We supply servo motors to a drive maker who sells them with his own drives, and he reopens the price every autumn. He wants a 400 W AC servo motor with a holding brake for small machine axes, some of them vertical, at 50,000 a year. Factory cost has to stay under 70 dollars. We're a small-motor shop with winding machines but nobody to put coils in by hand, and there is one powered test bench, at the end of the line.

His drive is 220 V class and gives 2.6 A, with 7.8 A at peak. From that he needs 1.27 N m at 3000 rpm, 3.82 N m peak and 5000 rpm top speed. With power off, the brake must hold at least the rated torque. It gets 24 V DC, which can sag by 10 %. The drive wants at least a million positions a turn, over 5 V and one serial pair, and must know the rotor's angle at switch-on, before the brake lets go of a load.

The face is the usual 60 mm square: pilot 50 h7, 3 mm high, and four 5.5 mm holes on a 70 mm circle. His fitters reach the M5 screws from behind with a straight key. The shaft stands 30 mm out, its outer 24 mm at 14 h6, with a 5 mm keyway 20 mm long and an M4 thread in the end. It sees 196 N sideways at the middle of that end and 68 N along it. Keep the body within 185 mm behind the face and the motor under 2.3 kg. It runs in air up to 40 °C and gets splashed, so IP65, though the plugs don't count. Two leads, 250 to 350 mm long, end in his 2 x 3 and 3 x 3 plugs of 4.2 mm pitch. Someone will pull on them: allow 100 N on the power lead and 60 N on the encoder lead.

**Design reasoning**

**1. What the shaft and the air gap must carry**

Rated output is 1.27 N m x 314 rad/s = 399 W. The hard cases are 3.82 N m at peak, 196 N at 15 mm before the face, and a vertical load held with the power off. There is no gearing, so the rotor's own shaft is the output.

**2. Order along the axis: bearing, stator, brake, bearing, encoder**

The front bearing sits in the flange and the stator iron lies 26 to 76 mm behind the face. The brake ends at 129 mm, the rear bearing is centred at 134.7 mm, and the encoder closes the body at 167 mm.
- A brake behind the rear bearing would share a room with the code disc, and its lining dust would land there. Here the rear shield and a shielded bearing stand between them.
- An encoder with its own bearings needs a coupling too. Only 18 mm of the length limit is left, and the price has no room for it.

**3. A constant section that lets the key past**

The housing is extruded 6063. A die-cast one needs draft: 121 mm at 1° is 2.1 mm a side, against a wall of 2.5 mm at the flats. The section carries four corner recesses. Their floors lie 4.6 mm from the M5 screws' centres, so an 8.5 mm head clears by 0.3 mm. The end pieces are die-cast A380. The aluminium housings weigh about 0.5 kg together; in cast iron they would add some 0.8 kg and break the mass limit.

**4. Teeth that are wound before they are a ring**

Nobody here inserts coils by hand. A one-piece stator could be needle-wound, but the coils stand only 1.1 mm apart in the slot, and film fills that. A needle for 0.53 mm wire would need about 2 mm, and copper would be lost. So the stator is twelve separate teeth of 100 sheets of 0.5 mm. Each is machine-wound with 46 turns, then all are closed by tongue and groove.

A ring board joins the coils in star. The stator is 0.10 mm larger than its 55 mm bore and is shrunk in. At 80 K of warming the aluminium outgrows the steel by 55 x 11e-6 x 80 = 0.05 mm, so half the nominal grip stays.

**5. Ten magnets and 50 mm of iron**

Peak shear in the gap is 3.82 / (2π x 0.0145² x 0.05) = 58 kPa, which calls for NdFeB. I estimate 4.0 N m in the gap at 7.8 A with hot magnets, less 0.08 N m of losses. A 45 mm stack would give about 3.5 N m and miss the peak.

The magnets are glued on a laminated core under a 0.15 mm glass band, with 0.4 mm of air outside it. At 5000 rpm each 7.5 g magnet pulls 0.0075 x 0.0127 x 524² = 26 N on 360 mm² of glue.

**6. One bearing locates, the other floats**

The bearing centres are 122.7 mm apart. The side load puts 196 x 149.7 / 122.7 = 239 N on the front 6202, whose rating is about 7.7 kN, so grease sets its life. Shaft bending is 17 MPa at the 14.6 mm relief; the customer's 14 mm end sets the diameter, not strength.

The rear 6001 is clamped because the encoder's gap is beside it. The front one floats and takes up the roughly 0.1 mm by which the housing outgrows the shaft. A wave washer presses with 95 N, more than the 68 N that may pull, so the rotor never jumps across the bearing play. The rear retainer therefore carries up to 95 + 68 = 163 N.

**7. A brake with two friction faces**

Six springs of 27 N press an armature on a lining disc, and the disc on a fixed plate. At a friction of 0.35 one face would hold 0.35 x 164 x 0.0195 = 1.12 N m, which is too little. Two faces hold 2.2 N m, so the disc floats on splines. Only its 36 to 42 mm rim rubs; contact inward to the plate's 29 mm bore would cut the mean radius from 19.5 to 17.8 mm.

The coil takes 24² / 80 = 7 W. Hot and at 21.6 V, I estimate 300 N of pull across the new 0.15 mm gap and 190 N at 0.25 mm, against 164 N of springs. That leaves about 0.1 mm for wear and for the fixed plate's bow of some 0.03 mm. This stays open: the stop button cuts the brake's supply too, so a moving axis wears the lining. The buyer must say how often; if 0.1 mm doesn't cover it, the coil must pull harder.

**8. An encoder without bearings**

A magnetic sensor would sit near the brake's magnet and struggle to give a true million steps. I use a reflective glass disc and one bought chip that reads absolute angle at switch-on. It splits 256 lines into 2²² = 4.19 million positions. The chip sits 1.7 mm from the disc and works from 1.25 to 2.25 mm.

A camera centres the track on the hub to 0.005 mm, and the hub's play on the shaft adds up to 0.015 mm. At 10.7 mm radius, 0.02 mm is about 300 millionths of a turn, which the chip has to correct. Disc and magnets have no common key; the bench measures their angle and stores it on the board.

**9. Leads that can be changed, joints that seal**

Phase and brake wires plug in through openings in the housing, so the power lead can be changed with only its outlet off. The encoder lead's five cores are soldered to their board, which may reach about 100 °C. A JST GH plug is rated to 85 °C and would fall 15 °C short; lead-free solder melts at about 217 °C, and the cores are ordered with insulation for 125 °C. Changing this lead takes the rear cover off and a soldering iron. The earth core goes to a lug on a milled, unpainted seat, with slack so that it parts last. Crimped ferrules take the pull: one behind a bulkhead in the power outlet, one between cover and encoder outlet. O-rings of 1 mm cord sit in 0.8 mm grooves on the spigots, rubber pads seal the outlets, and a lip seal runs on the shaft.

**Making, at 50,000 a year**
- Die casting: flange, seal cover, rear shield, encoder cover. Draft of 1 to 3°, with 0.5 mm of stock on bores and spigots.
- Progressive stamping: stator and rotor sheets.
- Sintering: brake body and splined hub, with no undercuts along the press.
- Injection moulding: insulators, bobbin, encoder base and outlets, each outlet open at the foot for one core.
- Turning and grinding: shaft.
- Die cutting: slot film, sleeve and labels.
- Bought: bearings, seals, magnets, code disc, chips, plugs, screws.

**Assembly**
1. Wind the teeth, close the ring, solder the board, varnish, and shrink the housing on.
2. Build the brake, screw it to the rear shield, and screw the shield to the housing.
3. Build the rotor, with front bearing and brake hub. The 35 mm bearing can't pass the 29.4 mm stator bore, so the rotor enters from the front.
4. Lower the housing over the rotor on guides. With 24 V on the brake, turn the shaft until the splines find the disc.
5. Press in and clamp the rear bearing; fit washer, flange and seal cover.
6. Pass the encoder lead's cores through the cover and solder them to the board. Fit encoder, cover, power lead and outlets.
7. Test and store the zero angle. Removing the encoder hub in service means doing this again.

**Check against the brief**
- Rated torque: to be tested; estimate 1.35 N m hot against 1.27.
- Peak torque: to be tested; estimate 3.92 N m against 3.82, a thin margin; if it falls short, the stack must grow.
- 5000 rpm: to be tested; at about 0.6 N m/A cold the motor makes some 181 V between lines.
- Holding torque: met by calculation, 2.2 N m against 1.27, and enough down to a friction of 0.21.
- Brake release at 21.6 V: to be tested; little wear allowance.
- Positions and angle at switch-on: met, 4.19 million; accuracy after correction to be tested.
- 5 V and one serial pair: wiring met; data exchange with the customer's drive to be tested.
- Mounting face, shaft end and key access: met in size, with pilot 50 x 3 mm, 5.5 mm holes on 70 mm, shaft 14 x 24 mm, keyway 5 x 20 mm and M4. The pilot's h7 and the shaft end's h6 aren't among the model's tolerances yet and must go on the drawings. The 35 mm seal boss stands 0.5 mm in front of the pilot; the buyer must confirm room for it.
- Shaft loads: met by calculation, 17 MPa of bending with 6 MPa of shear from the peak torque; even tripled for notches, that is far below the 250 MPa or so that C45 bears in rotating bending. The 6001 takes 163 N along the shaft, where about 0.6 kN is allowed, a quarter of its static rating of 2.4 kN.
- Length and mass: met, 167 mm against 185 and about 2.0 kg against 2.3.
- IP65 and lead pulls: to be tested.
- Leads: met, about 260 mm free against 250 to 350, with the customer's plugs.
- 40 °C air: to be tested; the encoder board may reach about 100 °C, so its chips need 125 °C grades, and its lead is soldered on instead of plugged. The phase plug beside the winding is rated to 105 °C, so its temperature must be worked out before release.
- Cost: not costed against the 70 dollars, so parts and labour must be priced before release; machine-wound teeth, cast ends and the bearingless encoder serve it.
- Volume: to be tested at the line; the processes suit it, but the hours for winding 600,000 teeth a year and for the one bench must be worked out first.

design.py (build123d, millimetres) builds the pieces and their assembly, and ends with product, the parts list, where each made piece names the folder of its shop programs. Its other words: bodies: what moves as one, the first standing still; joins: how the copies of a body hold; joints: a tree, each at 0 in the pose drawn; after: joints that move first; flexible: thin and springy; stops: copies that meet at the end of a range; springs: their two ends; cables: drawn only; order: each copy with the way it comes from, and how far; show: about six seconds of the product at work; stands: false if it is held, hung or bolted down; mounted: what a wall, door or bench holds; in_place: wound, tied or threaded where it sits; yearly: how many are made in a year; spec: the ratings, loads, sizes and flows of such a product; drives: what moves each axis; tools: tool points with their payload; tolerances: datums, sizes and fits that matter, by piece. Part 1 of 3:

FILE: design.py
"""400 W AC servo motor with spring-applied holding brake and optical encoder, 60 mm flange.

Round pieces are built about z, which points to the motor's rear, with y toward the outlets.
A name that ends in _AT is a distance behind the mounting face.
"""
import functools
import math

from build123d import *


# Frame
FRAME, BODY_L = 60, 166.8
RECESS_WALL, RECESS_FLOOR, RIM_R, RECESS_R = 20, 23, 2, 1  # the four long corner recesses
FRAME_SCREW = (17, 27)  # turned four times about the axis
COVER_SCREW = (-17, 27)
NOTCH_W = 6.4  # round a screw head
DRAFT, CORE_DRAFT = 1, 2
STOCK, FACE_STOCK = 0.5, 0.8  # on the castings' turned faces, and on the face that carries the gate
PLAY, GRIP = 0.03, 0.03  # off a spigot that slips in; on a seat that is pressed
LEAD_IN, LEAD_ANGLE, EDGE = 1, 20, 0.4
LEAD = LEAD_IN * math.tan(math.radians(LEAD_ANGLE))
CORD, GROOVE_W, GROOVE_DEEP = 1, 1.4, 0.8  # O-rings on the spigots
PITCH = {2: 0.4, 2.5: 0.45, 3: 0.5, 4: 0.7}
CLEAR = {2: 2.4, 2.5: 2.9, 3: 3.4, 4: 4.5}

EAR_T, FLANGE_T, EAR_R = 7.5, 8, 5
MOUNT_PCD, MOUNT_HOLE = 70, 5.5
PILOT_D, PILOT_H = 50, 3
WELL_D, WELL_AT = 46.6, 2.5  # takes the seal cover
FLANGE_NOTCH_DEEP = 3.6
FLANGE_BORE, WASHER_AT = 29, 4.5
FLANGE_SPIGOT_L, FLANGE_GROOVE_AT = 4, 9.2
FLANGE_BOSS_D, FLANGE_BOSS_AT = 41, 17
FLANGE_POCKET_D, FLANGE_POCKET_AT, FLANGE_RIB_W, FLANGE_RIB_AT = 50, 5.5, 5, 11.5

# Seal cover and shaft seal
SEAL_COVER_D, SEAL_COVER_T = 46.2, 2
SEAL_BOSS_D, SEAL_BOSS_H, SEAL_LIP_T, SEAL_LIP_D = 35, 4, 1.5, 16
SEAL_SPIGOT_L = 1.5
SEAL_SCREW_R, SEAL_SCREW_ANGLE, SEAL_SINK_D = 20.5, 90, 4
SEAL_THREAD, SEAL_GROOVE_R = 5, 16.5
SEAL_D, SEAL_W = 25, 5

# Bearings, as bore, outside, width and the inner ring's shoulder
FRONT_BEARING = (15, 35, 11, 21.4)  # 6202, floats
REAR_BEARING = (12, 28, 8, 17.1)  # 6001, locates the rotor
JOURNAL_GRIP = 0.005  # the middle of k5, under both inner rings; the bearings have C3 clearance
BALL_SHARE, RACE_PLAY = 0.26, 0.02  # a ball's share of outside less bore
WAVE_OD, WAVE_ID, WAVE_T, WAVE_HIGH = 34.6, 28, 0.45, 2  # 95 N, more than the 68 N that may pull on the shaft
FRONT_BEARING_AT = WASHER_AT + WAVE_HIGH

# Housing
HOUSING_L = 121
SHIELD_AT = FLANGE_T + HOUSING_L
STATOR_D, STATOR_GRIP, HOUSING_BORE = 55, 0.1, 54
FRAME_THREAD = 9
PHASE_WINDOW, PHASE_WINDOW_R, PHASE_WINDOW_AT = (9.4, 11.5), 2.5, 89.9  # the phase plug passes
BRAKE_HOLE_D = 9  # the brake plug passes
EARTH_X, EARTH_AT, EARTH_SEAT_W, EARTH_SEAT_DEEP = 6.6, 98.4, 6, 0.2  # the lug's seat is milled and kept free of paint

# Dowels, as diameter and length
STATOR_DOWEL, STATOR_DOWEL_AT, STATOR_DOWEL_IN, STATOR_DOWEL_HOLE = (1.5, 3), 70, 0.7, 1.55  # clocks the stator in the housing
FRAME_DOWEL, FRAME_DOWEL_SPOT, FRAME_DOWEL_IN = (2, 12), (-11.5, 27.3), 4  # clocks shield and cover on the housing
SHIELD_DOWEL, SHIELD_DOWEL_IN = (2, 14), 2.2  # clocks brake and encoder on the shield
DOWEL_R, DOWEL_ANGLE, DOWEL_HOLE, DOWEL_HOLE_DEEP = 21.7, 60, 2.1, 3.5

# Stator: 12 tooth segments, which are wound before they are closed to a ring
SLOTS, SHEET_T, SHEETS = 12, 0.5, 100
STACK_L, STACK_AT = SHEET_T * SHEETS, 26
STACK_END_AT = STACK_AT + STACK_L
STATOR_BORE, TOOTH_W, SLOT_MOUTH = 29.4, 4.8, 2
SHOE_X, YOKE_X, SLOT_R, LIP_R = 15.6, 24.3, 0.3, 0.25  # along a tooth, from the axis
TONGUE_X, TONGUE_R, TONGUE_PLAY, BACK_GROOVE_W, BACK_GROOVE_DEEP = 26.3, 0.5, 0.02, 1.6, 0.9
PEG_X, PEG_D, PEG_HOLE, PEG_L = 24.8, 1.2, 1.3, 2
LINER_T, LINER_OVER, LINER_PLAY, LAP_X, LAP_L = 0.25, 2, 0.02, 16.5, 2.5  # its two flaps lap over the coil
COIL_X0, COIL_X1, COIL_GAP = SHOE_X + 0.4, YOKE_X - 0.4, 0.57
LINER_L, COIL_W = STACK_L + 2 * LINER_OVER, TOOTH_W + 2 * LINER_T
SADDLE_W, SADDLE_H, SADDLE_R = TOOTH_W - 0.1, 2.8, 0.8
CHEEK_T, CHEEK_H, INNER_CHEEK_W, OUTER_CHEEK_W = 1, 6.5, 7, 11
POST_T, POST_W, POST_H = 2, 7.4, 7.5
PIN_D, PIN_HOLE, PIN_L, PIN_DEEP, PIN_WRAP, PIN_PITCH = 0.8, 0.85, 7, 3, 1.2, 5
PIN_X = YOKE_X + POST_T / 2
RING_OD, RING_ID, BOARD_T, RING_HOLE = 53.2, 29.6, 1.6, 1
RING_AT = STACK_END_AT + POST_H + PIN_WRAP
SLEEVE_L, SLEEVE_T, SLEEVE_GAP = 14, 0.25, 24  # the gap is in degrees; it lies at the phase plug, 5 from the nearest joint

# Phase socket and plug: Micro-Fit 3.0, three ways, right-angled
PHASE_SOCKET, PHASE_PITCH, PHASE_ROW_Y, PHASE_MOUTH, PHASE_PAD_HOLE = (12.65, 9.9, 4.4), 3, 16.2, 8.9, 1.02
PHASE_PEG_Y, PHASE_PEG_D, PHASE_TAIL_L = 4.32, 3, 3.2
PHASE_PLUG, PHASE_SILO_W, PHASE_SILO_L = (9.85, 7.7, 3.9), 2.5, 6.3
PHASE_PADS = {core: (k * PHASE_PITCH, PHASE_ROW_Y) for k, core in enumerate("UVW", -1)}

# Rotor: 10 poles
POLES, ROTOR_BORE, FLAT_X, ROTOR_CORNER_R = 10, 16, 11.2, 0.25
MAGNET_W, MAGNET_D, BAND_T = 7.2, 28.3, 0.15  # the magnets lie edge to edge on the core's flats
BALANCE_D, BALANCE_T = 28, 2

# Rear shield; heights count from its front face
SHIELD_T = 5
COVER_AT = SHIELD_AT + SHIELD_T
SHIELD_SPIGOT_L, SHIELD_DECK, SHIELD_LIP_L, REAR_SPIGOT_ID = 5, 9.5, 2.5, 50  # the deck carries the encoder
SHIELD_POCKET_D, SHIELD_POCKET_DEEP, SHIELD_BOSS_D, SHIELD_BORE = 45, 4.5, 33.4, 24
SHIELD_GROOVES = (-3.4, 8.5)
BRAKE_RIB_W, BRAKE_SINK_D, BRAKE_SINK_DEEP, DOWEL_RIB_W = 7, 6, 3.7, 4.5
DECK_AT, BEARING_NIP = SHIELD_AT + SHIELD_DECK, 0.2  # the bearing stands proud of the deck, so that the retainer clamps it
REAR_BEARING_END_AT = DECK_AT + BEARING_NIP
REAR_BEARING_AT = REAR_BEARING_END_AT - REAR_BEARING[2]
RETAINER_OD, RETAINER_ID, RETAINER_T, RETAINER_SCREW_R, RETAINER_EAR_R, RETAINER_ANGLE = 33, 24, 1.5, 19, 3.7, 30

# Brake
BRAKE_D, BRAKE_L, BRAKE_BORE, BRAKE_PILOT_D, BRAKE_PILOT_L = 53, 25, 14.6, 48, SHIELD_SPIGOT_L + 0.5
BRAKE_PLAY, BRAKE_EDGE, POLE_STOCK = 0.15, 0.5, 0.2
BRAKE_AT = SHIELD_AT - BRAKE_L
COIL_GROOVE_ID, COIL_GROOVE_OD, COIL_GROOVE_DEEP = 27, 41.6, 20
BRAKE_MOUNT_R, BRAKE_MOUNT_ANGLE, SPACER_R, SPACER_ANGLE, SPACER_THREAD = 19, 90, 23.6, 30, 8
BOBBIN_L, BOBBIN_T, BOBBIN_R, BOBBIN_PLAY, BRAKE_COIL_D = 19.3, 0.9, 0.5, 0.3, 41
BRAKE_SOCKET, BRAKE_SOCKET_Y, BRAKE_PITCH, BRAKE_PLUG_L, SOCKET_NOTCH_W, SOCKET_NOTCH_DEEP = (6, 5, 4.4), 26.2, 2, 9, 6.1, 5
BRAKE_PLUG_AT = BRAKE_AT + SOCKET_NOTCH_DEEP - BRAKE_SOCKET[2] / 2
SPRINGS, SPRING_D, SPRING_WIRE, SPRING_COILS, SPRING_FREE = 6, 3.8, 0.7, 14, 18.8  # 27 N each
SPRING_POCKET_D, SPRING_POCKET_DEEP = 4, 14
BRAKE_GAP, ARMATURE_T, DISC_T, PLATE_T = 0.15, 3.8, 3.6, 1.9
ARMATURE_ID, PLATE_ID = 15, 29  # the armature covers both poles
DISC_D, DISC_RIM_ID, DISC_RECESS, DISC_STOCK = 42, 36, 0.4, 0.2  # only the rim rubs: 2.2 N m at a friction of 0.35, 1.3 at 0.21
DISC_BOSS_D, DISC_BOSS_H = 28, 1.2
SPACER_D, SPACER_BORE, SPACER_NOTCH_W, SPACER_L = 4.5, 2.7, 4.6, BRAKE_GAP + ARMATURE_T + DISC_T
ARMATURE_AT = BRAKE_AT - BRAKE_GAP - ARMATURE_T
DISC_AT = ARMATURE_AT - DISC_T
PLATE_AT = DISC_AT - PLATE_T
SPLINES, SPLINE_ROOT, SPLINE_TIP, SPLINE_ROOT_W, SPLINE_TIP_W, SPLINE_PLAY, SPLINE_LEAD = 12, 10.4, 12.1, 3.4, 2.2, 0.06, 0.4
HUB_BORE, HUB_L, HUB_AT, HUB_LAND = 14, 11, 88.5, 0.2
KEY_W, KEY_L, KEY_DEEP, HUB_KEYWAY_TO = 4, 10, 2.5, 8.8  # DIN 6885 A 4 x 4 x 10

# Shaft: 14 h6 with a DIN 6885 keyway for a 5 x 5 x 20 key, and an M4 end
SHAFT_D, SHAFT_OUT, SHAFT_USABLE = 14, 30, 24
KEYWAY_W, KEYWAY_L, KEYWAY_DEEP, KEYWAY_ANGLE = 5, 20, 3, 28
END_THREAD, END_SINK_D, CENTRE_ANGLE = 15, 4.8, 60
COLLAR_D, KNURL_D, NECK_D, WAIST_D, STUB_D = 19, ROTOR_BORE + 2 * GRIP, 15.6, 13.8, 9
COLLAR_AT, CORE_SEAT_AT = FRONT_BEARING_AT + FRONT_BEARING[2], STACK_AT - BALANCE_T
NECK_AT, JOURNAL_END_AT, STUB_END_AT = STACK_END_AT + 4, REAR_BEARING_END_AT - 0.3, REAR_BEARING_END_AT + 4
RELIEF_W, RELIEF_DEEP = 1.5, 0.2  # beside the ground shoulders
STUB_THREAD, STUB_SINK_D = 9, 5.4

# Encoder: reflective and absolute within a turn. Its sensor works 1.25 to 2.25 from the disc and up to 0.4 off the track
CODE_HUB_D, CODE_NOSE_D, CODE_SEAT, CODE_HUB_L = 16, 11.4, 7.2, 8.8
CODE_BORE_DEEP, CODE_SINK_D, CODE_SINK_Z = 4.4, 7.5, 6
CODE_DISC_D, CODE_DISC_BORE, CODE_DISC_T = 26, 11.6, 1  # the play on the nose is for centring the track
SENSOR, TRACK_R, SENSOR_ANGLE, SENSOR_GAP = (5, 5, 0.9), 10.7, 180, 1.7
BASE_D, BASE_WALL, BASE_FLOOR_Z, BASE_BORE = 49.85, 1.5, 4.5, 18
BASE_H = BEARING_NIP + CODE_SEAT + CODE_DISC_T + SENSOR_GAP + SENSOR[2]
BASE_SCREW_R, BASE_BOSS_D, BASE_POST_D = 21, 5.6, 3.8
BOARD_D, BOARD_HOLE, BOARD_PEG_D, BOARD_PEG_L, BOARD_PEG_HOLE = 49, 2.7, 2, 2, 2.1
BOARD_AT = DECK_AT + BASE_H
CORE_PAD_Y, CORE_PAD_L, CORE_PAD_PITCH = 4, 3, 1.5  # the lead's cores, with insulation for 125 C, are soldered here

# Encoder cover
COVER_L = BODY_L - COVER_AT
COVER_EDGE_R, FRONT_NOTCH_DEEP, REAR_NOTCH_DEEP = 1.2, 4.5, 5.5
COVER_END_T, COVER_SEAT_DEEP, COVER_ROOM_R = 2.5, 7.5, 2
COVER_PAD_Y, COVER_PAD_W, COVER_PAD_R, COVER_HOLE_D = 29.2, 23, 3.5, 9  # the cores and the ferrule's barrel pass

# Outlets and their pads
PAD_T, PAD_SQUEEZE, PAD_INSET = 1, 0.2, 0.2
PAD_WAY_W = 8  # joins the pad's windows
FERRULE_D, FERRULE_T, FERRULE_WALL, FERRULE_BITE, FERRULE_PLAY = 12, 0.8, 0.5, 0.2, 0.1  # crimped on the leads' sheaths
POWER_FERRULE_L, POWER_FERRULE_FLATS, SIGNAL_FERRULE_L = 5, 8.4, 6
BULKHEAD_X, BULKHEAD_T, BULKHEAD_ARCH_R, BACKSTOP_H = 5.2, 1.4, 4.2, 4.5  # they hold the power lead's ferrule
FERRULE_X = BULKHEAD_X + BULKHEAD_T
OUTLET_WALL, OUTLET_DRAFT, OUTLET_ROOT_R, POCKET_W, OUTLET_BOSS_D = 1.6, 3, 0.4, 5.8, 7
OUTLET_FOOT_D = 4.8  # passes the pad and sets its squeeze
POWER_AT, POWER_L, POWER_W, POWER_H, POWER_R, POWER_EDGE_R = 66, 54, 23, 10.6, 1.6, 0.6
POWER_SCREWS_X, POWER_SCREW_Y, POWER_SEAT_Z, SEAM_X, SEAM_DEEP = (16, 42), 8, 7.4, 25, 0.4
RAMP_W, RAMP_X, RAMP_ANGLE = 9, 46.5, 30
POWER_LEAD_D, POWER_LEAD_Z, ARCH_R, BUSH_W, BUSH_L = 7.5, 5.2, 4.5, 12, 3
SIGNAL_AT, SIGNAL_L, SIGNAL_W, SIGNAL_H, SIGNAL_R, SIGNAL_EDGE_R = 157, 19, 22, 7.4, 3, 1.8
SIGNAL_SCREW, SIGNAL_SEAT_Z = (5, -7.5), 3.4
SIGNAL_LEAD_D, SIGNAL_COLLAR_D, SIGNAL_COLLAR_H, SIGNAL_BUSH_D = 5, 8.6, 1, 8.2
SIGNAL_SOCKET_D = 11  # backs the bush and bears the ferrule's pull
SHRINK_D, SHRINK_L = 8.2, 14  # over the end of the power lead's sheath

# Labels, left blank
LABEL_T, LABEL_R = 0.2, 1.5
RATING_LABEL, RATING_LABEL_AT, WARNING_LABEL = (26, 36), 109, (32, 19)

# Plugs: Mini-Fit pattern, 4.2 pitch
PLUG_PITCH, SILO_W, SILO_L, PLUG_BODY_L, PLUG_WALL = 4.2, 3.7, 9, 10.5, 0.6
CONTACT_D, CONTACT_BORE, CONTACT_L, CONTACT_Z, CAVITY_W = 2.4, 1.7, 12, 6, 3.2
SHELL_W, SHELL_T, SHELL_NECK_T, SHELL_STEPS, SHELL_SCREW = 19, 18.6, 13, (8, 14, 20), (6, 4)


def tan(degrees):
    return math.tan(math.radians(degrees))


def turn(point, degrees):
    """The point turned about the origin; a corner radius behind it is kept."""
    c, s = math.cos(math.radians(degrees)), math.sin(math.radians(degrees))
    return (point[0] * c - point[1] * s, point[0] * s + point[1] * c, *point[2:])


def around(points, count, start=0):
    return [turn(p, start + 360 * k / count) for k in range(count) for p in points]


def ring_of(radius, count, start=0):
    return around([(radius, 0)], count, start)


def both_sides(corners):
    """The corners, and back by their mirror image in the x axis."""
    return [*corners, *[(x, -y, *radius) for x, y, *radius in corners[::-1]]]


def outline(corners, plane=Plane.XY):
    """A closed sketch through corners (x, y) or (x, y, radius)."""
    with BuildSketch(plane) as sketch:
        with BuildLine():
            Polyline(*[c[:2] for c in corners], close=True)
        make_face()
        for radius in {c[2] for c in corners if len(c) > 2}:
            spots = [c[:2] for c in corners if c[2:] == (radius,)]
            fillet([v for v in sketch.vertices() if any(math.dist((v.X, v.Y), p) < 1e-4 for p in spots)], radius)
    return sketch.sketch


def half_section(corners):
    """Corners (radius, z) of a piece that is round about z."""
    return outline(corners, Plane.XZ)


def tube(outer, inner, length):
    with BuildPart() as piece:
        with BuildSketch():
            Circle(outer / 2)
            Circle(inner / 2, mode=Mode.SUBTRACT)
        extrude(amount=length)
    return piece.part


def drill_depth(size, thread):
    return thread + 3 * PITCH[size]


@functools.cache
def tapped_hole(size, thread):
    """A blind tapped hole that runs from the origin along +z."""
    core, deep = (size - PITCH[size]) / 2, drill_depth(size, thread)
    with BuildPart() as hole:
        revolve(half_section([(0, 0), (size / 2, 0), (size / 2, thread), (core, thread), (core, deep), (0, deep + core / tan(70))]), Axis.Z)
    return hole.part


def spigot(diameter, root, length, groove):
    """A spigot with its O-ring groove and lead-in, from the root to the tip; length is signed."""
    r, way = (diameter - PLAY) / 2, math.copysign(1, length)
    near, far = sorted((groove, groove + GROOVE_W), key=lambda z: z * way)
    floor = diameter / 2 - GROOVE_DEEP
    return [(r, root), (r, near), (floor, near), (floor, far), (r, far), (r, root + length - way * EDGE), (r - EDGE, root + length)]


FRAME_CORNERS = around([(FRAME / 2, RECESS_WALL, RIM_R), (RECESS_FLOOR, RECESS_WALL, RECESS_R), (RECESS_WALL, RECESS_FLOOR, RECESS_R), (RECESS_WALL, FRAME / 2, RIM_R)], 4)
FRAME_SCREWS, COVER_SCREWS = around([FRAME_SCREW], 4), around([COVER_SCREW], 4)
MOUNT_HOLES = ring_of(MOUNT_PCD / 2, 4, 45)
SEAL_SCREWS = ring_of(SEAL_SCREW_R, 3, SEAL_SCREW_ANGLE)
BRAKE_MOUNTS = ring_of(BRAKE_MOUNT_R, 3, BRAKE_MOUNT_ANGLE)
SPACERS = ring_of(SPACER_R, 3, SPACER_ANGLE)
SPRING_POCKETS = ring_of(SPACER_R, SPRINGS)
RETAINER_SCREWS = ring_of(RETAINER_SCREW_R, 3, RETAINER_ANGLE)
BASE_SCREWS = ring_of(BASE_SCREW_R, 3)
SHIELD_DOWEL_SPOT, SENSOR_SPOT = turn((DOWEL_R, 0), DOWEL_ANGLE), turn((TRACK_R, 0), SENSOR_ANGLE)
BOARD_PEGS = [SHIELD_DOWEL_SPOT, turn((DOWEL_R, 0), SENSOR_ANGLE)]
PIN_SPOTS = [(PIN_X, side * PIN_PITCH / 2) for side in (-1, 1)]
RING_PINS = around(PIN_SPOTS, SLOTS // 2)  # start and finish of each pair of coils, both on its first tooth
POWER_SCREWS = [(x, side * POWER_SCREW_Y) for x in POWER_SCREWS_X for side in (1, -1)]
SIGNAL_SCREWS = around([SIGNAL_SCREW], 2)
FAR = FRAME  # beyond any piece


# ---------------------------------------------------------------- front end

def flange_notches():
    """The four edge notches that sink the frame screws."""
    with BuildPart() as notches:
        with BuildSketch(Plane.XY.offset(-FACE_STOCK)):
            for k, screw in enumerate(FRAME_SCREWS):
                with Locations(Location(screw, 90 * k)), Locations((0, NOTCH_W / 2)):
                    SlotCenterToCenter(NOTCH_W, NOTCH_W, rotation=90)
        extrude(amount=FLANGE_NOTCH_DEEP + FACE_STOCK, taper=CORE_DRAFT)
    return notches.part


@functools.cache
def flange_casting():
    lean, tip, spigot_end = tan(CORE_DRAFT), -PILOT_H - STOCK, FLANGE_T + FLANGE_SPIGOT_L
    pilot, well, bore = PILOT_D / 2 + STOCK, WELL_D / 2 - STOCK, FLANGE_BORE / 2 - STOCK
    seat, boss, pocket = FRONT_BEARING[1] / 2 - STOCK, FLANGE_BOSS_D / 2, FLANGE_POCKET_D / 2
    with BuildPart() as casting:
        with BuildSketch(Plane.XY.offset(-FACE_STOCK)):
            RectangleRounded(FRAME, FRAME, EAR_R)
        extrude(amount=EAR_T + FACE_STOCK, taper=DRAFT)
        with BuildSketch(Plane.XY.offset(EAR_T)):  # the pad that meets the housing
            add(outline(FRAME_CORNERS))
            Rectangle(*[FRAME - 2 * (EAR_T + FACE_STOCK) * tan(DRAFT)] * 2, mode=Mode.INTERSECT)
        extrude(amount=FLANGE_T + STOCK - EAR_T)
        revolve(half_section([(0, tip), (pilot - PILOT_H * lean, tip), (pilot, -FACE_STOCK), (pilot, FLANGE_T), (STATOR_D / 2 + STOCK, FLANGE_T),
                              (STATOR_D / 2 + STOCK - FLANGE_SPIGOT_L * lean, spigot_end), (boss + 1, spigot_end), (boss + 1, FLANGE_BOSS_AT), (0, FLANGE_BOSS_AT)]), Axis.Z)
        deep = FLANGE_BOSS_AT - FLANGE_POCKET_AT
        revolve(half_section([(boss, FLANGE_BOSS_AT), (boss + deep * lean, FLANGE_POCKET_AT, 1), (pocket, FLANGE_POCKET_AT, 1), (pocket + deep * lean, FLANGE_BOSS_AT)]), Axis.Z, mode=Mode.SUBTRACT)
        revolve(half_section([(0, tip), (well, tip), (well - (WELL_AT + PILOT_H) * lean, WELL_AT - STOCK, 0.8), (bore, WELL_AT - STOCK), (bore - 0.1, WASHER_AT + STOCK),
                              (seat - (FLANGE_BOSS_AT - WASHER_AT) * lean, WASHER_AT + STOCK, 0.8), (seat, FLANGE_BOSS_AT), (0, FLANGE_BOSS_AT)]), Axis.Z, mode=Mode.SUBTRACT)
        with BuildSketch(Plane.XY.offset(FLANGE_POCKET_AT)):  # ribs behind the seal cover's screws
            with PolarLocations((boss + pocket) / 2, 3, SEAL_SCREW_ANGLE):
                Rectangle(pocket - boss + 2, FLANGE_RIB_W)
        extrude(amount=FLANGE_RIB_AT - FLANGE_POCKET_AT, taper=CORE_DRAFT)
        add(flange_notches(), mode=Mode.SUBTRACT)
    return casting.part


FLANGE_PILOT = [(PILOT_D / 2 - EDGE, -PILOT_H), (PILOT_D / 2, EDGE - PILOT_H), (PILOT_D / 2, 0)]
FLANGE_WELL = [(WELL_D / 2 + EDGE, -PILOT_H), (WELL_D / 2, EDGE - PILOT_H), (WELL_D / 2, WELL_AT), (FLANGE_BORE / 2 + EDGE, WELL_AT), (FLANGE_BORE / 2, WELL_AT + EDGE)]
FLANGE_SEAT = [(FRONT_BEARING[1] / 2 + LEAD, FLANGE_BOSS_AT), (FRONT_BEARING[1] / 2, FLANGE_BOSS_AT - LEAD_IN), (FRONT_BEARING[1] / 2, WASHER_AT), (FLANGE_BORE / 2, WASHER_AT)]
FLANGE_SPIGOT = spigot(STATOR_D, FLANGE_T, FLANGE_SPIGOT_L, FLANGE_GROOVE_AT)


def make_front_flange():
    with BuildPart() as flange:
        add(flange_casting())
        revolve(half_section([(0, -FAR), (FAR, -FAR), (FAR, 0), *FLANGE_PILOT[::-1], *FLANGE_WELL, *FLANGE_SEAT[::-1], (0, FLANGE_BOSS_AT)]), Axis.Z, mode=Mode.SUBTRACT)
        revolve(half_section([(FAR, FLANGE_T), *FLANGE_SPIGOT, (FAR, FLANGE_SPIGOT[-1][1])]), Axis.Z, mode=Mode.SUBTRACT)
        with Locations(*MOUNT_HOLES):
            Hole(MOUNT_HOLE / 2)
        with Locations(*FRAME_SCREWS):
            Hole(CLEAR[3] / 2)
        with Locations(*[(x, y, WELL_AT) for x, y in SEAL_SCREWS]):
            add(tapped_hole(2, SEAL_THREAD), mode=Mode.SUBTRACT)
    return flange.part


SEAL_FRONT = -SEAL_COVER_T - SEAL_BOSS_H
SEAL_FLOOR = SEAL_FRONT + SEAL_LIP_T
SEAL_SPIGOT = [((FLANGE_BORE - PLAY) / 2 - EDGE, SEAL_SPIGOT_L), ((FLANGE_BORE - PLAY) / 2, SEAL_SPIGOT_L - EDGE), ((FLANGE_BORE - PLAY) / 2, 0)]
SEAL_SEAT = [(SEAL_D / 2 + LEAD, SEAL_SPIGOT_L), (SEAL_D / 2, SEAL_SPIGOT_L - LEAD_IN), (SEAL_D / 2, SEAL_FLOOR), (SEAL_LIP_D / 2, SEAL_FLOOR), (SEAL_LIP_D / 2, SEAL_FRONT)]


@functools.cache
def seal_cover_casting():
    lean, rim, boss = tan(OUTLET_DRAFT), SEAL_COVER_D / 2, SEAL_BOSS_D / 2
    seat, lip, nose = SEAL_D / 2 - STOCK, SEAL_LIP_D / 2 - STOCK, FLANGE_BORE / 2 + STOCK
    mouth, floor = GROOVE_W / 2 + FACE_STOCK * lean, GROOVE_W / 2 - GROOVE_DEEP * lean
    groove = [(SEAL_GROOVE_R + mouth, FACE_STOCK), (SEAL_GROOVE_R + floor, -GROOVE_DEEP), (SEAL_GROOVE_R - floor, -GROOVE_DEEP), (SEAL_GROOVE_R - mouth, FACE_STOCK)]
    with BuildPart() as casting:
        revolve(half_section([(lip, SEAL_FRONT), (boss - SEAL_BOSS_H * lean, SEAL_FRONT, 0.8), (boss, -SEAL_COVER_T, 0.8), (rim - (SEAL_COVER_T + FACE_STOCK) * lean, -SEAL_COVER_T), (rim, FACE_STOCK),
                              *groove, (nose, FACE_STOCK), (nose - 0.1, SEAL_SPIGOT_L), (seat, SEAL_SPIGOT_L), (seat - (SEAL_SPIGOT_L - SEAL_FLOOR) * lean, SEAL_FLOOR + STOCK, 0.8), (lip + 0.1, SEAL_FLOOR + STOCK)]), Axis.Z)
    return casting.part


def make_seal_cover():
    with BuildPart() as cover:
        add(seal_cover_casting())
        revolve(half_section([(FAR, 0), *SEAL_SPIGOT[::-1], *SEAL_SEAT, (0, SEAL_FRONT), (0, FAR), (FAR, FAR)]), Axis.Z, mode=Mode.SUBTRACT)
        with Locations(*[Location((x, y, -SEAL_COVER_T), (180, 0, 0)) for x, y in SEAL_SCREWS]):
            CounterSinkHole(CLEAR[2] / 2, SEAL_SINK_D / 2, SEAL_COVER_T + 1, 90)
    return cover.part


# ---------------------------------------------------------------- housing and stator

STATOR_DEEP = STACK_END_AT - FLANGE_T
HOUSING_BORES = [(STATOR_D / 2 + LEAD, 0), (STATOR_D / 2, LEAD_IN), (STATOR_D / 2, STATOR_DEEP), (HOUSING_BORE / 2, STATOR_DEEP), (HOUSING_BORE / 2, HOUSING_L - LEAD_IN), (HOUSING_BORE / 2 + LEAD, HOUSING_L)]
HOUSING_TOP = Plane((0, FRAME / 2, -FLANGE_T), x_dir=(0, 0, 1), z_dir=(0, 1, 0))  # its x counts from the mounting face
THROUGH_WALL = 7


def make_housing():
    with BuildPart() as housing:
        extrude(outline(FRAME_CORNERS), HOUSING_L, dir=(0, 0, 1))
        revolve(half_section([(0, 0), *HOUSING_BORES, (0, HOUSING_L)]), Axis.Z, mode=Mode.SUBTRACT)
        with Locations(*FRAME_SCREWS, *[Location((x, y, HOUSING_L), (180, 0, 0)) for x, y in FRAME_SCREWS + COVER_SCREWS]):
            add(tapped_hole(3, FRAME_THREAD), mode=Mode.SUBTRACT)
        with Locations((*FRAME_DOWEL_SPOT, HOUSING_L)):
            Hole(FRAME_DOWEL[0] / 2, FRAME_DOWEL_IN + 1)
        with BuildSketch(HOUSING_TOP):
            with Locations(*[(POWER_AT + x, y) for x, y in POWER_SCREWS]):
                Circle(2.5 / 2)
            with Locations((EARTH_AT, EARTH_X)):
                Circle(3 / 2)
            with Locations((STATOR_DOWEL_AT, 0)):
                Circle(STATOR_DOWEL_HOLE / 2)
            with Locations((PHASE_WINDOW_AT, 0)):
                RectangleRounded(*PHASE_WINDOW, PHASE_WINDOW_R)
            with Locations((BRAKE_PLUG_AT, 0)):
                Circle(BRAKE_HOLE_D / 2)
        extrude(amount=-THROUGH_WALL, mode=Mode.SUBTRACT)
        with BuildSketch(HOUSING_TOP):
            with Locations((EARTH_AT, EARTH_X / 2)):
                SlotCenterToCenter(EARTH_X, EARTH_SEAT_W, rotation=90)
        extrude(amount=-EARTH_SEAT_DEEP, mode=Mode.SUBTRACT)
    return housing.part


HALF_SLOT = 180 / SLOTS


def beside_slot(x, offset):
    """The point at x that lies so far off the middle of the slot beside the tooth on +x."""
    return x, x * tan(HALF_SLOT) - offset / math.cos(math.radians(HALF_SLOT))


def segment_sketch():
    """A tooth with its share of the yoke; its tongue lies in the groove of the next."""
    side = [beside_slot(STATOR_BORE / 2 - 1, SLOT_MOUTH / 2), (*beside_slot(SHOE_X, SLOT_MOUTH / 2), LIP_R), (SHOE_X, TOOTH_W / 2, SLOT_R), (YOKE_X, TOOTH_W / 2, SLOT_R),
            beside_slot(YOKE_X, 0), beside_slot(FRAME / 2, 0)]
    with BuildSketch() as sketch:
        add(outline(both_sides(side)[::-1]))
        Circle((STATOR_D + STATOR_GRIP) / 2, mode=Mode.INTERSECT)
        Circle(STATOR_BORE / 2, mode=Mode.SUBTRACT)
        with PolarLocations(TONGUE_X, 1, HALF_SLOT):
            Circle(TONGUE_R - TONGUE_PLAY)
        with PolarLocations(TONGUE_X, 1, -HALF_SLOT):
            Circle(TONGUE_R, mode=Mode.SUBTRACT)
        with Locations((STATOR_D / 2, 0)):  # for the winder's chuck and the housing's dowel
            RectangleRounded(2 * BACK_GROOVE_DEEP, BACK_GROOVE_W, LIP_R, mode=Mode.SUBTRACT)
    return sketch.sketch


def make_stator_lamination():
    with BuildPart() as sheet:
        extrude(segment_sketch(), SHEET_T, dir=(0, 0, 1))
        with Locations((PEG_X, 0)):
            Hole(PEG_HOLE / 2)
    return sheet.part


def liner_corners(inset):
    """A face of the film, from the inner flap's edge round shoe, tooth and yoke to the outer flap's edge."""
    outer, inner, r = LINER_PLAY + inset, 2 * LINER_PLAY + LINER_T + inset, 2 * LINER_T - inset
    shoe, tooth, yoke = SHOE_X + inset, TOOTH_W / 2 + inset, YOKE_X - inset
    return [turn((LAP_X + LAP_L, -inner), HALF_SLOT), (*beside_slot(shoe, inner), r), (shoe, tooth, r), (yoke, tooth, r), (*beside_slot(yoke, outer), r), turn((LAP_X, -outer), HALF_SLOT)]


def make_slot_liner():
    """It wraps one side of a coil, against the iron and against the next phase; its flaps are folded shut after winding."""
    with BuildPart() as liner:
        extrude(outline(liner_corners(0) + liner_corners(LINER_T)[::-1]), LINER_L / 2, both=True)
    return liner.part


def make_tooth_insulator():
    """It sits on a tooth's end, with its peg on the origin."""
    with BuildPart() as insulator:
        with BuildSketch():
            with Locations((SHOE_X - CHEEK_T / 2 - PEG_X, 0)):
                Rectangle(CHEEK_T, INNER_CHEEK_W)
            with Locations((YOKE_X + CHEEK_T / 2 - PEG_X, 0)):
                Rectangle(CHEEK_T, OUTER_CHEEK_W)
        extrude(amount=CHEEK_H, taper=DRAFT / 2)
        saddle = [(-SADDLE_W / 2, 0), (SADDLE_W / 2, 0), (SADDLE_W / 2, SADDLE_H, SADDLE_R), (-SADDLE_W / 2, SADDLE_H, SADDLE_R)]
        extrude(outline(saddle, Plane.YZ.offset(SHOE_X - CHEEK_T / 2 - PEG_X)), YOKE_X - SHOE_X + CHEEK_T, dir=(1, 0, 0))
        with BuildSketch():
            with Locations((PIN_X - PEG_X, 0)):
                Rectangle(POST_T, POST_W)
        extrude(amount=POST_H, taper=DRAFT / 2)
        Cylinder(PEG_D / 2, PEG_L, align=(Align.CENTER, Align.CENTER, Align.MAX))
        chamfer(insulator.edges().sort_by(Axis.Z)[0], 0.3)
        with Locations(*[(x - PEG_X, y, POST_H) for x, y in PIN_SPOTS]):
            Hole(PIN_HOLE / 2, PIN_DEEP)
    return insulator.part


def coil_build(x):
    """The winding's thickness beside the tooth, at x along it."""
    return x * tan(HALF_SLOT) - COIL_GAP - COIL_W / 2


def make_stator_coil():
    """46 turns of 0.53 mm wire in layers of 14, 13, 10, 7 and 2, drawn as their bundle."""
    with BuildPart() as coil:
        for x in (COIL_X0, COIL_X1):
            with BuildSketch(Plane.YZ.offset(x)):
                RectangleRounded(COIL_W + 2 * coil_build(x), STACK_L + 2 * (SADDLE_H + coil_build(x)), SADDLE_R + coil_build(x))
        loft(ruled=True)
        with BuildSketch(Plane.YZ):
            RectangleRounded(COIL_W, STACK_L + 2 * SADDLE_H, SADDLE_R)
        extrude(amount=YOKE_X, mode=Mode.SUBTRACT)
    return coil.part


def make_terminal_pin():
    with BuildPart() as pin:
        Cylinder(PIN_D / 2, PIN_L, align=(Align.CENTER, Align.CENTER, Align.MIN))
        chamfer(pin.edges().filter_by(GeomType.CIRCLE), 0.2)
    return pin.part


def make_connection_ring():
    with BuildPart() as board:
        add(tube(RING_OD, RING_ID, BOARD_T))
        with Locations(*RING_PINS):
            Hole(RING_HOLE / 2)
        with Locations(*PHASE_PADS.values()):
            Hole(PHASE_PAD_HOLE / 2)
        with Locations((0, PHASE_ROW_Y + PHASE_PEG_Y)):
            Hole(PHASE_PEG_D / 2)
    return board.part


def make_insulating_sleeve():
    """A strip of film between the ring's joints and the housing."""
    r = HOUSING_BORE / 2
    with BuildPart() as sleeve:
        revolve(half_section([(r - SLEEVE_T, 0), (r, 0), (r, SLEEVE_L), (r - SLEEVE_T, SLEEVE_L)]), Axis.Z, 360 - SLEEVE_GAP)
    return sleeve.part


# ---------------------------------------------------------------- rotor

SEAL_TRACK_AT = SHAFT_USABLE - SHAFT_OUT
HUB_END_AT = HUB_AT + HUB_L
# The ground seats: diameter, from, to
SHAFT_SEATS = [(SHAFT_D, -SHAFT_OUT, SEAL_TRACK_AT), (FRONT_BEARING[0] + JOURNAL_GRIP, SEAL_TRACK_AT, COLLAR_AT), (HUB_BORE - PLAY, HUB_AT, HUB_END_AT),
               (REAR_BEARING[0] + JOURNAL_GRIP, REAR_BEARING_AT, JOURNAL_END_AT), (STUB_D - PLAY, JOURNAL_END_AT, STUB_END_AT)]
# The reliefs: diameter, from
SHAFT_RELIEFS = [(FRONT_BEARING[0] - 2 * RELIEF_DEEP, COLLAR_AT - RELIEF_W), (ROTOR_BORE - 2 * RELIEF_DEEP, CORE_SEAT_AT), (HUB_BORE - 2 * RELIEF_DEEP, HUB_AT),
                 (REAR_BEARING[0] - 2 * RELIEF_DEEP, REAR_BEARING_AT), (STUB_D - 2 * RELIEF_DEEP, JOURNAL_END_AT)]


def shaft_contours(stock=0):
    """The front and the rear contour, each from its end to the collar, with stock on the ground seats."""
    end, track, hub, journal, stub = (d / 2 + stock for d, *_ in SHAFT_SEATS)
    collar, core = COLLAR_D / 2, KNURL_D / 2
    front = [(end - EDGE - stock, -SHAFT_OUT), (end, EDGE + stock - SHAFT_OUT), (end, SEAL_TRACK_AT), (track, SEAL_TRACK_AT + LEAD_IN), (track, COLLAR_AT), (collar - EDGE, COLLAR_AT), (collar, COLLAR_AT + EDGE)]
    rear = [(stub - EDGE - stock, STUB_END_AT), (stub, STUB_END_AT - EDGE - stock), (stub, JOURNAL_END_AT), (journal - EDGE - stock, JOURNAL_END_AT), (journal, JOURNAL_END_AT - EDGE - stock),
            (journal, REAR_BEARING_AT), (WAIST_D / 2, REAR_BEARING_AT), (WAIST_D / 2, HUB_END_AT + LEAD_IN), (hub, HUB_END_AT), (hub, HUB_AT), (NECK_D / 2, HUB_AT),
            (NECK_D / 2, NECK_AT + LEAD_IN), (core, NECK_AT), (core, CORE_SEAT_AT), (collar, CORE_SEAT_AT)]
    return front, rear


def centre_hole(diameter):
    with BuildPart() as cone:
        revolve(half_section([(0, 0), (diameter / 2, 0), (0, diameter / 2 / tan(CENTRE_ANGLE / 2))]), Axis.Z)
    return cone.part


def make_shaft():
    front, rear = shaft_contours()
    with BuildPart() as shaft:
        revolve(half_section([(0, -SHAFT_OUT), *front, *rear[::-1], (0, STUB_END_AT)]), Axis.Z)
        for diameter, start in SHAFT_RELIEFS:
            with Locations((0, 0, start)):
                add(tube(FRAME, diameter, RELIEF_W), mode=Mode.SUBTRACT)
        with BuildSketch(Plane.ZY.offset(KEYWAY_DEEP - SHAFT_D / 2)):  # open at the tip; the key is a loose accessory
            with Locations((-SHAFT_OUT, 0)):
                SlotOverall(2 * KEYWAY_L, KEYWAY_W)
        extrude(amount=-KEYWAY_W, mode=Mode.SUBTRACT)
        with BuildSketch(Plane.ZY.offset(KEY_DEEP - HUB_BORE / 2)):
            with Locations((HUB_AT + HUB_L / 2, 0)):
                SlotOverall(KEY_L, KEY_W)
        extrude(amount=-KEY_W, mode=Mode.SUBTRACT)
        with Locations((0, 0, -SHAFT_OUT)):
            add([tapped_hole(4, END_THREAD), centre_hole(END_SINK_D)], mode=Mode.SUBTRACT)
        with Locations(Location((0, 0, STUB_END_AT), (180, 0, 0))):
            add([tapped_hole(4, STUB_THREAD), centre_hole(STUB_SINK_D)], mode=Mode.SUBTRACT)
    return shaft.part


ROTOR_CORNERS = around([(FLAT_X, FLAT_X * tan(180 / POLES), ROTOR_CORNER_R)], POLES)


def make_rotor_lamination():
    with BuildPart() as sheet:
        extrude(outline(ROTOR_CORNERS), SHEET_T, dir=(0, 0, 1))
        Hole(ROTOR_BORE / 2)
    return sheet.part


def make_magnet():
    with BuildPart() as magnet:
        with BuildSketch():
            Circle(MAGNET_D / 2)
            with Locations((FLAT_X, 0)):
                Rectangle(MAGNET_D, MAGNET_W, align=(Align.MIN, Align.CENTER), mode=Mode.INTERSECT)
        extrude(amount=STACK_L)
    return magnet.part


def make_magnet_band():
    return tube(MAGNET_D + 2 * BAND_T, MAGNET_D, STACK_L)


def make_balance_plate():
    return tube(BALANCE_D, ROTOR_BORE, BALANCE_T)


# ---------------------------------------------------------------- brake

@functools.cache
def brake_body_blank():
    """As sintered, from the pole face back."""
    r, pilot, shoulder = BRAKE_D / 2, (BRAKE_PILOT_D - BRAKE_PLAY) / 2, BRAKE_L - BRAKE_PILOT_L
    with BuildPart() as blank:
        revolve(half_section([(BRAKE_BORE / 2, -POLE_STOCK), (COIL_GROOVE_ID / 2, -POLE_STOCK), (COIL_GROOVE_ID / 2, COIL_GROOVE_DEEP), (COIL_GROOVE_OD / 2, COIL_GROOVE_DEEP), (COIL_GROOVE_OD / 2, -POLE_STOCK), (r, -POLE_STOCK),
                              (r, shoulder), (pilot, shoulder), (pilot, BRAKE_L - BRAKE_EDGE), (pilot - HUB_LAND, BRAKE_L - BRAKE_EDGE), (pilot - HUB_LAND - BRAKE_EDGE, BRAKE_L), (BRAKE_BORE / 2, BRAKE_L)]), Axis.Z)
    return blank.part


def make_brake_body():
    with BuildPart() as body:
        add(brake_body_blank())
        split(bisect_by=Plane.XY)  # the ground pole face
        with Locations(*SPRING_POCKETS):
            Hole(SPRING_POCKET_D / 2, SPRING_POCKET_DEEP)
        with Locations(*SPACERS):
            add(tapped_hole(2.5, SPACER_THREAD), mode=Mode.SUBTRACT)
        with Locations(*BRAKE_MOUNTS):
            Hole(3 / 2)
        with Locations((*SHIELD_DOWEL_SPOT, BRAKE_L)):
            Hole(DOWEL_HOLE / 2, DOWEL_HOLE_DEEP)
        with Locations((0, SPACER_R)):  # takes the coil's socket
            Box(SOCKET_NOTCH_W, 2 * SOCKET_NOTCH_W, 2 * SOCKET_NOTCH_DEEP, mode=Mode.SUBTRACT)
    return body.part


BOBBIN_ID, BOBBIN_OD = COIL_GROOVE_ID + BOBBIN_PLAY, COIL_GROOVE_OD - BOBBIN_PLAY
BOBBIN_CORE_D = BOBBIN_ID + 2 * BOBBIN_T + 0.2


def make_brake_bobbin():
    bore, core, rim, waist = BOBBIN_ID / 2, BOBBIN_CORE_D / 2, BOBBIN_OD / 2, BOBBIN_L / 2
    mouth, cheek, mouth_r = bore + waist * tan(DRAFT), BOBBIN_T + (rim - core) * tan(DRAFT), BOBBIN_R + BOBBIN_T
    with BuildPart() as bobbin:
        revolve(half_section([(mouth, 0, mouth_r), (rim, 0), (rim, BOBBIN_T), (core, cheek, BOBBIN_R), (core, BOBBIN_L - cheek, BOBBIN_R),
                              (rim, BOBBIN_L - BOBBIN_T), (rim, BOBBIN_L), (mouth, BOBBIN_L, mouth_r), (bore, waist)]), Axis.Z)
    return bobbin.part


def make_brake_coil():
    """1600 turns of 0.22 mm wire, 80 ohm, drawn as their bundle."""
    with BuildPart() as coil:
        add(tube(BRAKE_COIL_D, BOBBIN_CORE_D, BOBBIN_L - 2))
        fillet(coil.edges().filter_by(GeomType.CIRCLE).group_by(SortBy.RADIUS)[0], BOBBIN_R)
    return coil.part


def make_brake_spring():
    return tube(SPRING_D, SPRING_D - 2 * SPRING_WIRE, SPRING_POCKET_DEEP + BRAKE_GAP)


def armature_sketch():
    with BuildSketch() as sketch:
        Circle(BRAKE_D / 2)
        with PolarLocations(SPACER_R + SPACER_NOTCH_W / 2, 3, SPACER_ANGLE):
            SlotCenterToCenter(SPACER_NOTCH_W, SPACER_NOTCH_W, mode=Mode.SUBTRACT)
        fillet([v for v in sketch.vertices() if math.hypot(v.X, v.Y) > BRAKE_D / 2 - 0.01 and abs(v.Y) > 0.01], ARMATURE_T / 2)
    return sketch.sketch


def make_brake_armature():
    with BuildPart() as armature:
        extrude(armature_sketch(), ARMATURE_T)
        Hole(ARMATURE_ID / 2)
    return armature.part


def make_brake_plate():
    with BuildPart() as plate:
        add(tube(BRAKE_D, PLATE_ID, PLATE_T))
        with Locations(*SPACERS):
            Hole(CLEAR[2.5] / 2)
    return plate.part


def make_brake_spacer():
    return tube(SPACER_D, SPACER_BORE, SPACER_L)


def spline_corners(play=0):
    root, tip = SPLINE_ROOT_W / 2 + play, SPLINE_TIP_W / 2 + play
    return around([(SPLINE_ROOT + play, -root, 0.4), (SPLINE_TIP + play, -tip, 0.4), (SPLINE_TIP + play, tip, 0.4), (SPLINE_ROOT + play, root, 0.4)], SPLINES)


def spline_loft(*levels):
    """The splines through sections, each given by its height and its play."""
    with BuildPart() as splines:
        loft([outline(spline_corners(play), Plane.XY.offset(z)) for z, play in levels], ruled=True)
    return splines.part

def friction_disc_blank():
    front, rear, web = -DISC_STOCK, DISC_T + DISC_STOCK, DISC_T - DISC_RECESS
    r, rim, boss, slope = DISC_D / 2, DISC_RIM_ID / 2, DISC_BOSS_D / 2, DISC_RECESS + DISC_STOCK
    mouth = SPLINE_PLAY + (web + DISC_BOSS_H) * tan(DRAFT / 2)
    with BuildPart() as disc:
        revolve(half_section([(0, -DISC_BOSS_H), (boss - DISC_BOSS_H * tan(OUTLET_DRAFT), -DISC_BOSS_H), (boss, DISC_RECESS), (rim - DISC_RECESS, DISC_RECESS), (rim - DISC_RECESS + slope, front), (r, front),
                              (r - (rear - front) * tan(DRAFT), rear), (rim - DISC_RECESS + slope, rear), (rim - DISC_RECESS, web), (0, web)]), Axis.Z)
        add(spline_loft((-DISC_BOSS_H, mouth + SPLINE_LEAD), (SPLINE_LEAD - DISC_BOSS_H, mouth), (web, SPLINE_PLAY)), mode=Mode.SUBTRACT)
    return disc.part


def make_friction_disc():
    with BuildPart() as disc:
        add(friction_disc_blank())
        with Locations((0, 0, -DISC_STOCK), (0, 0, DISC_T)):  # the rim is faced on both sides
            add(tube(FRAME, DISC_RIM_ID - 2, DISC_STOCK), mode=Mode.SUBTRACT)
    return disc.part


def hub_bore_sketch(bore):
    with BuildSketch() as sketch:
        Circle(bore / 2)
        with Locations((HUB_KEYWAY_TO / 2, 0)):
            RectangleRounded(HUB_KEYWAY_TO, KEY_W + 0.1, 0.2)
    return sketch.sketch


def brake_hub(bore):
    with BuildPart() as hub:
        extrude(outline(spline_corners()), HUB_L - SPLINE_LEAD, dir=(0, 0, 1))
        add(spline_loft((HUB_L - SPLINE_LEAD, -HUB_LAND), (HUB_L, -HUB_LAND - SPLINE_LEAD)))  # tips, flanks and roots lead into the disc
        extrude(hub_bore_sketch(bore), HUB_L, mode=Mode.SUBTRACT)
    return hub.part


def make_brake_hub():
    return brake_hub(HUB_BORE)


def make_brake_key():
    with BuildPart() as key:
        with BuildSketch():
            SlotOverall(KEY_L, KEY_W)
        extrude(amount=KEY_W)
        chamfer(key.faces().sort_by(Axis.Z)[0].edges() + key.faces().sort_by(Axis.Z)[-1].edges(), 0.2)
    return key.part


# ---------------------------------------------------------------- rear shield and encoder

SHIELD_FRONT, SHIELD_REAR = -SHIELD_SPIGOT_L, SHIELD_DECK + SHIELD_LIP_L
BEARING_FLOOR = REAR_BEARING_AT - SHIELD_AT
SHIELD_FRONT_SPIGOT = spigot(HOUSING_BORE, 0, SHIELD_FRONT, SHIELD_GROOVES[0])
SHIELD_REAR_SPIGOT = spigot(HOUSING_BORE, SHIELD_T, SHIELD_REAR - SHIELD_T, SHIELD_GROOVES[1])
SHIELD_BRAKE_SEAT = [(BRAKE_PILOT_D / 2 + EDGE, SHIELD_FRONT), (BRAKE_PILOT_D / 2, SHIELD_FRONT + EDGE), (BRAKE_PILOT_D / 2, 0)]
SHIELD_BORES = [(REAR_SPIGOT_ID / 2 + EDGE, SHIELD_REAR), (REAR_SPIGOT_ID / 2, SHIELD_REAR - EDGE), (REAR_SPIGOT_ID / 2, SHIELD_DECK), (REAR_BEARING[1] / 2 + LEAD, SHIELD_DECK), (REAR_BEARING[1] / 2, SHIELD_DECK - LEAD_IN),
                (REAR_BEARING[1] / 2, BEARING_FLOOR), (SHIELD_BORE / 2, BEARING_FLOOR), (SHIELD_BORE / 2, 0)]


@functools.cache
def shield_casting():
    lean, back, deck, deep = tan(CORE_DRAFT), SHIELD_T + FACE_STOCK, SHIELD_DECK + STOCK, SHIELD_POCKET_DEEP
    outer, lip, ring, boss = HOUSING_BORE / 2 + STOCK, BRAKE_PILOT_D / 2 - STOCK, SHIELD_POCKET_D / 2, SHIELD_BOSS_D / 2
    rear, seat, bore = REAR_SPIGOT_ID / 2 - STOCK, REAR_BEARING[1] / 2 - STOCK, SHIELD_BORE / 2 - STOCK
    with BuildPart() as casting:
        extrude(outline(FRAME_CORNERS, Plane.XY.offset(back)), back + STOCK, dir=(0, 0, -1), taper=DRAFT)
        Cylinder(outer - 1, FAR, mode=Mode.SUBTRACT)
        revolve(half_section([(outer, back), (outer - (SHIELD_REAR - back) * lean, SHIELD_REAR), (rear, SHIELD_REAR), (rear - SHIELD_LIP_L * lean, deck), (seat, deck), (seat - REAR_BEARING[2] * lean, BEARING_FLOOR + STOCK, 0.8),
                              (bore, BEARING_FLOOR + STOCK), (bore - 0.1, -STOCK), (boss - deep * lean, -STOCK), (boss, deep, 0.8), (ring - deep * lean, deep, 0.8), (ring, -STOCK),
                              (lip - SHIELD_SPIGOT_L * lean, -STOCK), (lip, SHIELD_FRONT), (outer + SHIELD_FRONT * lean, SHIELD_FRONT), (outer, -STOCK)]), Axis.Z)
        with BuildSketch(Plane.XY.offset(deep)):  # ribs for the brake's screws and the dowel
            with PolarLocations((boss + ring) / 2, 3, BRAKE_MOUNT_ANGLE):
                Rectangle(ring - boss + 2, BRAKE_RIB_W)
            with PolarLocations((boss + ring) / 2, 1, DOWEL_ANGLE):
                Rectangle(ring - boss + 2, DOWEL_RIB_W)
        extrude(amount=-deep - STOCK, taper=OUTLET_DRAFT)
    return casting.part


def make_rear_shield():
    with BuildPart() as shield:
        add(shield_casting())
        revolve(half_section([(FAR, 0), *SHIELD_FRONT_SPIGOT, *SHIELD_BRAKE_SEAT, *SHIELD_BORES[::-1], *SHIELD_REAR_SPIGOT[::-1], (FAR, SHIELD_T), (FAR, FAR), (0, FAR), (0, -FAR), (FAR, -FAR)]), Axis.Z, mode=Mode.SUBTRACT)
        with Locations(*FRAME_SCREWS, *COVER_SCREWS, *BRAKE_MOUNTS):
            Hole(CLEAR[3] / 2)
        with Locations(*[(x, y, SHIELD_DECK) for x, y in BRAKE_MOUNTS]):
            Hole(BRAKE_SINK_D / 2, BRAKE_SINK_DEEP)
        with Locations(*RETAINER_SCREWS, *BASE_SCREWS):
            Hole(2.5 / 2)
        with Locations(FRAME_DOWEL_SPOT):
            Hole(DOWEL_HOLE / 2)
        with Locations(SHIELD_DOWEL_SPOT):
            Hole(SHIELD_DOWEL[0] / 2)
    return shield.part


def retainer_sketch():
    with BuildSketch() as sketch:
        Circle(RETAINER_OD / 2)
        with PolarLocations(RETAINER_SCREW_R / 2, 3, RETAINER_ANGLE):
            SlotCenterToCenter(RETAINER_SCREW_R, 2 * RETAINER_EAR_R)
        fillet([v for v in sketch.vertices() if math.hypot(v.X, v.Y) < RETAINER_OD / 2 + 0.01 and abs(v.Y) > 0.01], 2)
    return sketch.sketch


def make_bearing_retainer():
    with BuildPart() as retainer:
        extrude(retainer_sketch(), RETAINER_T)
        Hole(RETAINER_ID / 2)
        with Locations(*RETAINER_SCREWS):
            Hole(CLEAR[2.5] / 2)
    return retainer.part


CODE_HUB_FRONT = [(CODE_HUB_D / 2 - EDGE, 0), (CODE_HUB_D / 2, EDGE), (CODE_HUB_D / 2, CODE_SEAT)]
CODE_HUB_NOSE = [(CODE_NOSE_D / 2 - EDGE, CODE_HUB_L), (CODE_NOSE_D / 2, CODE_HUB_L - EDGE), (CODE_NOSE_D / 2, CODE_SEAT)]
CODE_HUB_BORE = [(STUB_D / 2 + EDGE, 0), (STUB_D / 2, EDGE), (STUB_D / 2, CODE_BORE_DEEP), (CLEAR[4] / 2, CODE_BORE_DEEP)]


def make_encoder_hub():
    with BuildPart() as hub:
        revolve(half_section([*CODE_HUB_FRONT, *CODE_HUB_NOSE[::-1], (CODE_SINK_D / 2, CODE_HUB_L), (CODE_SINK_D / 2, CODE_SINK_Z), (CLEAR[4] / 2, CODE_SINK_Z), *CODE_HUB_BORE[::-1]]), Axis.Z)
    return hub.part


def make_code_disc():
    return tube(CODE_DISC_D, CODE_DISC_BORE, CODE_DISC_T)


BASE_PARTING_R = BASE_D / 2 + (BASE_FLOOR_Z - SHIELD_LIP_L) * tan(DRAFT)


def make_encoder_base():
    """It has its pilot's size at the top of the shield's lip, and is widest at its floor, where parting line and gate stand free."""
    r, lean, floor_top = BASE_PARTING_R, tan(DRAFT), BASE_FLOOR_Z + BASE_WALL
    foot, top, inner = r - BASE_FLOOR_Z * lean, r - (BASE_H - BASE_FLOOR_Z) * lean, BASE_D / 2 - BASE_WALL - BASE_FLOOR_Z * lean
    with BuildPart() as base:
        revolve(half_section([(foot, 0), (r, BASE_FLOOR_Z), (top, BASE_H), (inner + (BASE_H - floor_top) * lean, BASE_H), (inner, floor_top, 0.6), (BASE_BORE / 2, floor_top),
                              (BASE_BORE / 2, BASE_FLOOR_Z), (inner, BASE_FLOOR_Z, 0.6), (inner + BASE_FLOOR_Z * lean, 0)]), Axis.Z)
        for length, spots in ((-BASE_FLOOR_Z, [SHIELD_DOWEL_SPOT]), (BASE_H - BASE_FLOOR_Z, BOARD_PEGS)):  # feet and posts
            with BuildSketch(Plane.XY.offset(BASE_FLOOR_Z)):
                with PolarLocations(BASE_SCREW_R + 0.3, 3):
                    SlotCenterToCenter(0.6, BASE_BOSS_D)
                with Locations(*spots):
                    Circle(BASE_POST_D / 2)
            extrude(amount=length, taper=DRAFT / 2)
        for start, length in ((0, BASE_FLOOR_Z), (BASE_H, BASE_FLOOR_Z - BASE_H)):  # the screws' holes, cored from both ends
            with BuildSketch(Plane.XY.offset(start)):
                with Locations(*BASE_SCREWS):
                    Circle(CLEAR[2.5] / 2 + abs(length) * tan(DRAFT / 2))
            extrude(amount=length, taper=DRAFT / 2, mode=Mode.SUBTRACT)
        with Locations(SHIELD_DOWEL_SPOT):
            Hole(DOWEL_HOLE / 2, DOWEL_HOLE_DEEP)
        with Locations(*[(x, y, BASE_H) for x, y in BOARD_PEGS]):  # they put the board's sensor on the track
            Cylinder(BOARD_PEG_D / 2, BOARD_PEG_L, align=(Align.CENTER, Align.CENTER, Align.MIN))
        chamfer(base.edges().group_by(Axis.Z)[-1], EDGE)
    return base.part


def make_encoder_board():
    with BuildPart() as board:
        Cylinder(BOARD_D / 2, BOARD_T, align=(Align.CENTER, Align.CENTER, Align.MIN))
        with Locations(*BASE_SCREWS):
            Hole(BOARD_HOLE / 2)
        with Locations(*BOARD_PEGS):
            Hole(BOARD_PEG_HOLE / 2)
    return board.part


def cover_notches():
    """Four corner notches for the shield screws' heads, each open to a flat and to its recess."""
    half = NOTCH_W / 2
    x, y, out = FRAME_SCREW[0] - half, FRAME_SCREW[1] - half, FRAME / 2 + half
    corners = [(x, y, half - 0.1), (RECESS_WALL + 2, y), (RECESS_WALL + 2, out), (x, out)]
    with BuildPart() as notches:
        for k in range(4):
            extrude(outline([turn(c, 90 * k) for c in corners], Plane.XY.offset(-FACE_STOCK)), FRONT_NOTCH_DEEP + FACE_STOCK, dir=(0, 0, 1), taper=CORE_DRAFT)
    return notches.part


def cover_room():
    r, deep = HOUSING_BORE / 2 - STOCK, COVER_L - COVER_END_T
    with BuildPart() as room:
        revolve(half_section([(0, -FACE_STOCK), (r + FACE_STOCK * tan(CORE_DRAFT), -FACE_STOCK), (r - deep * tan(CORE_DRAFT), deep, COVER_ROOM_R), (0, deep)]), Axis.Z)
        add(cover_notches())
    return room.part
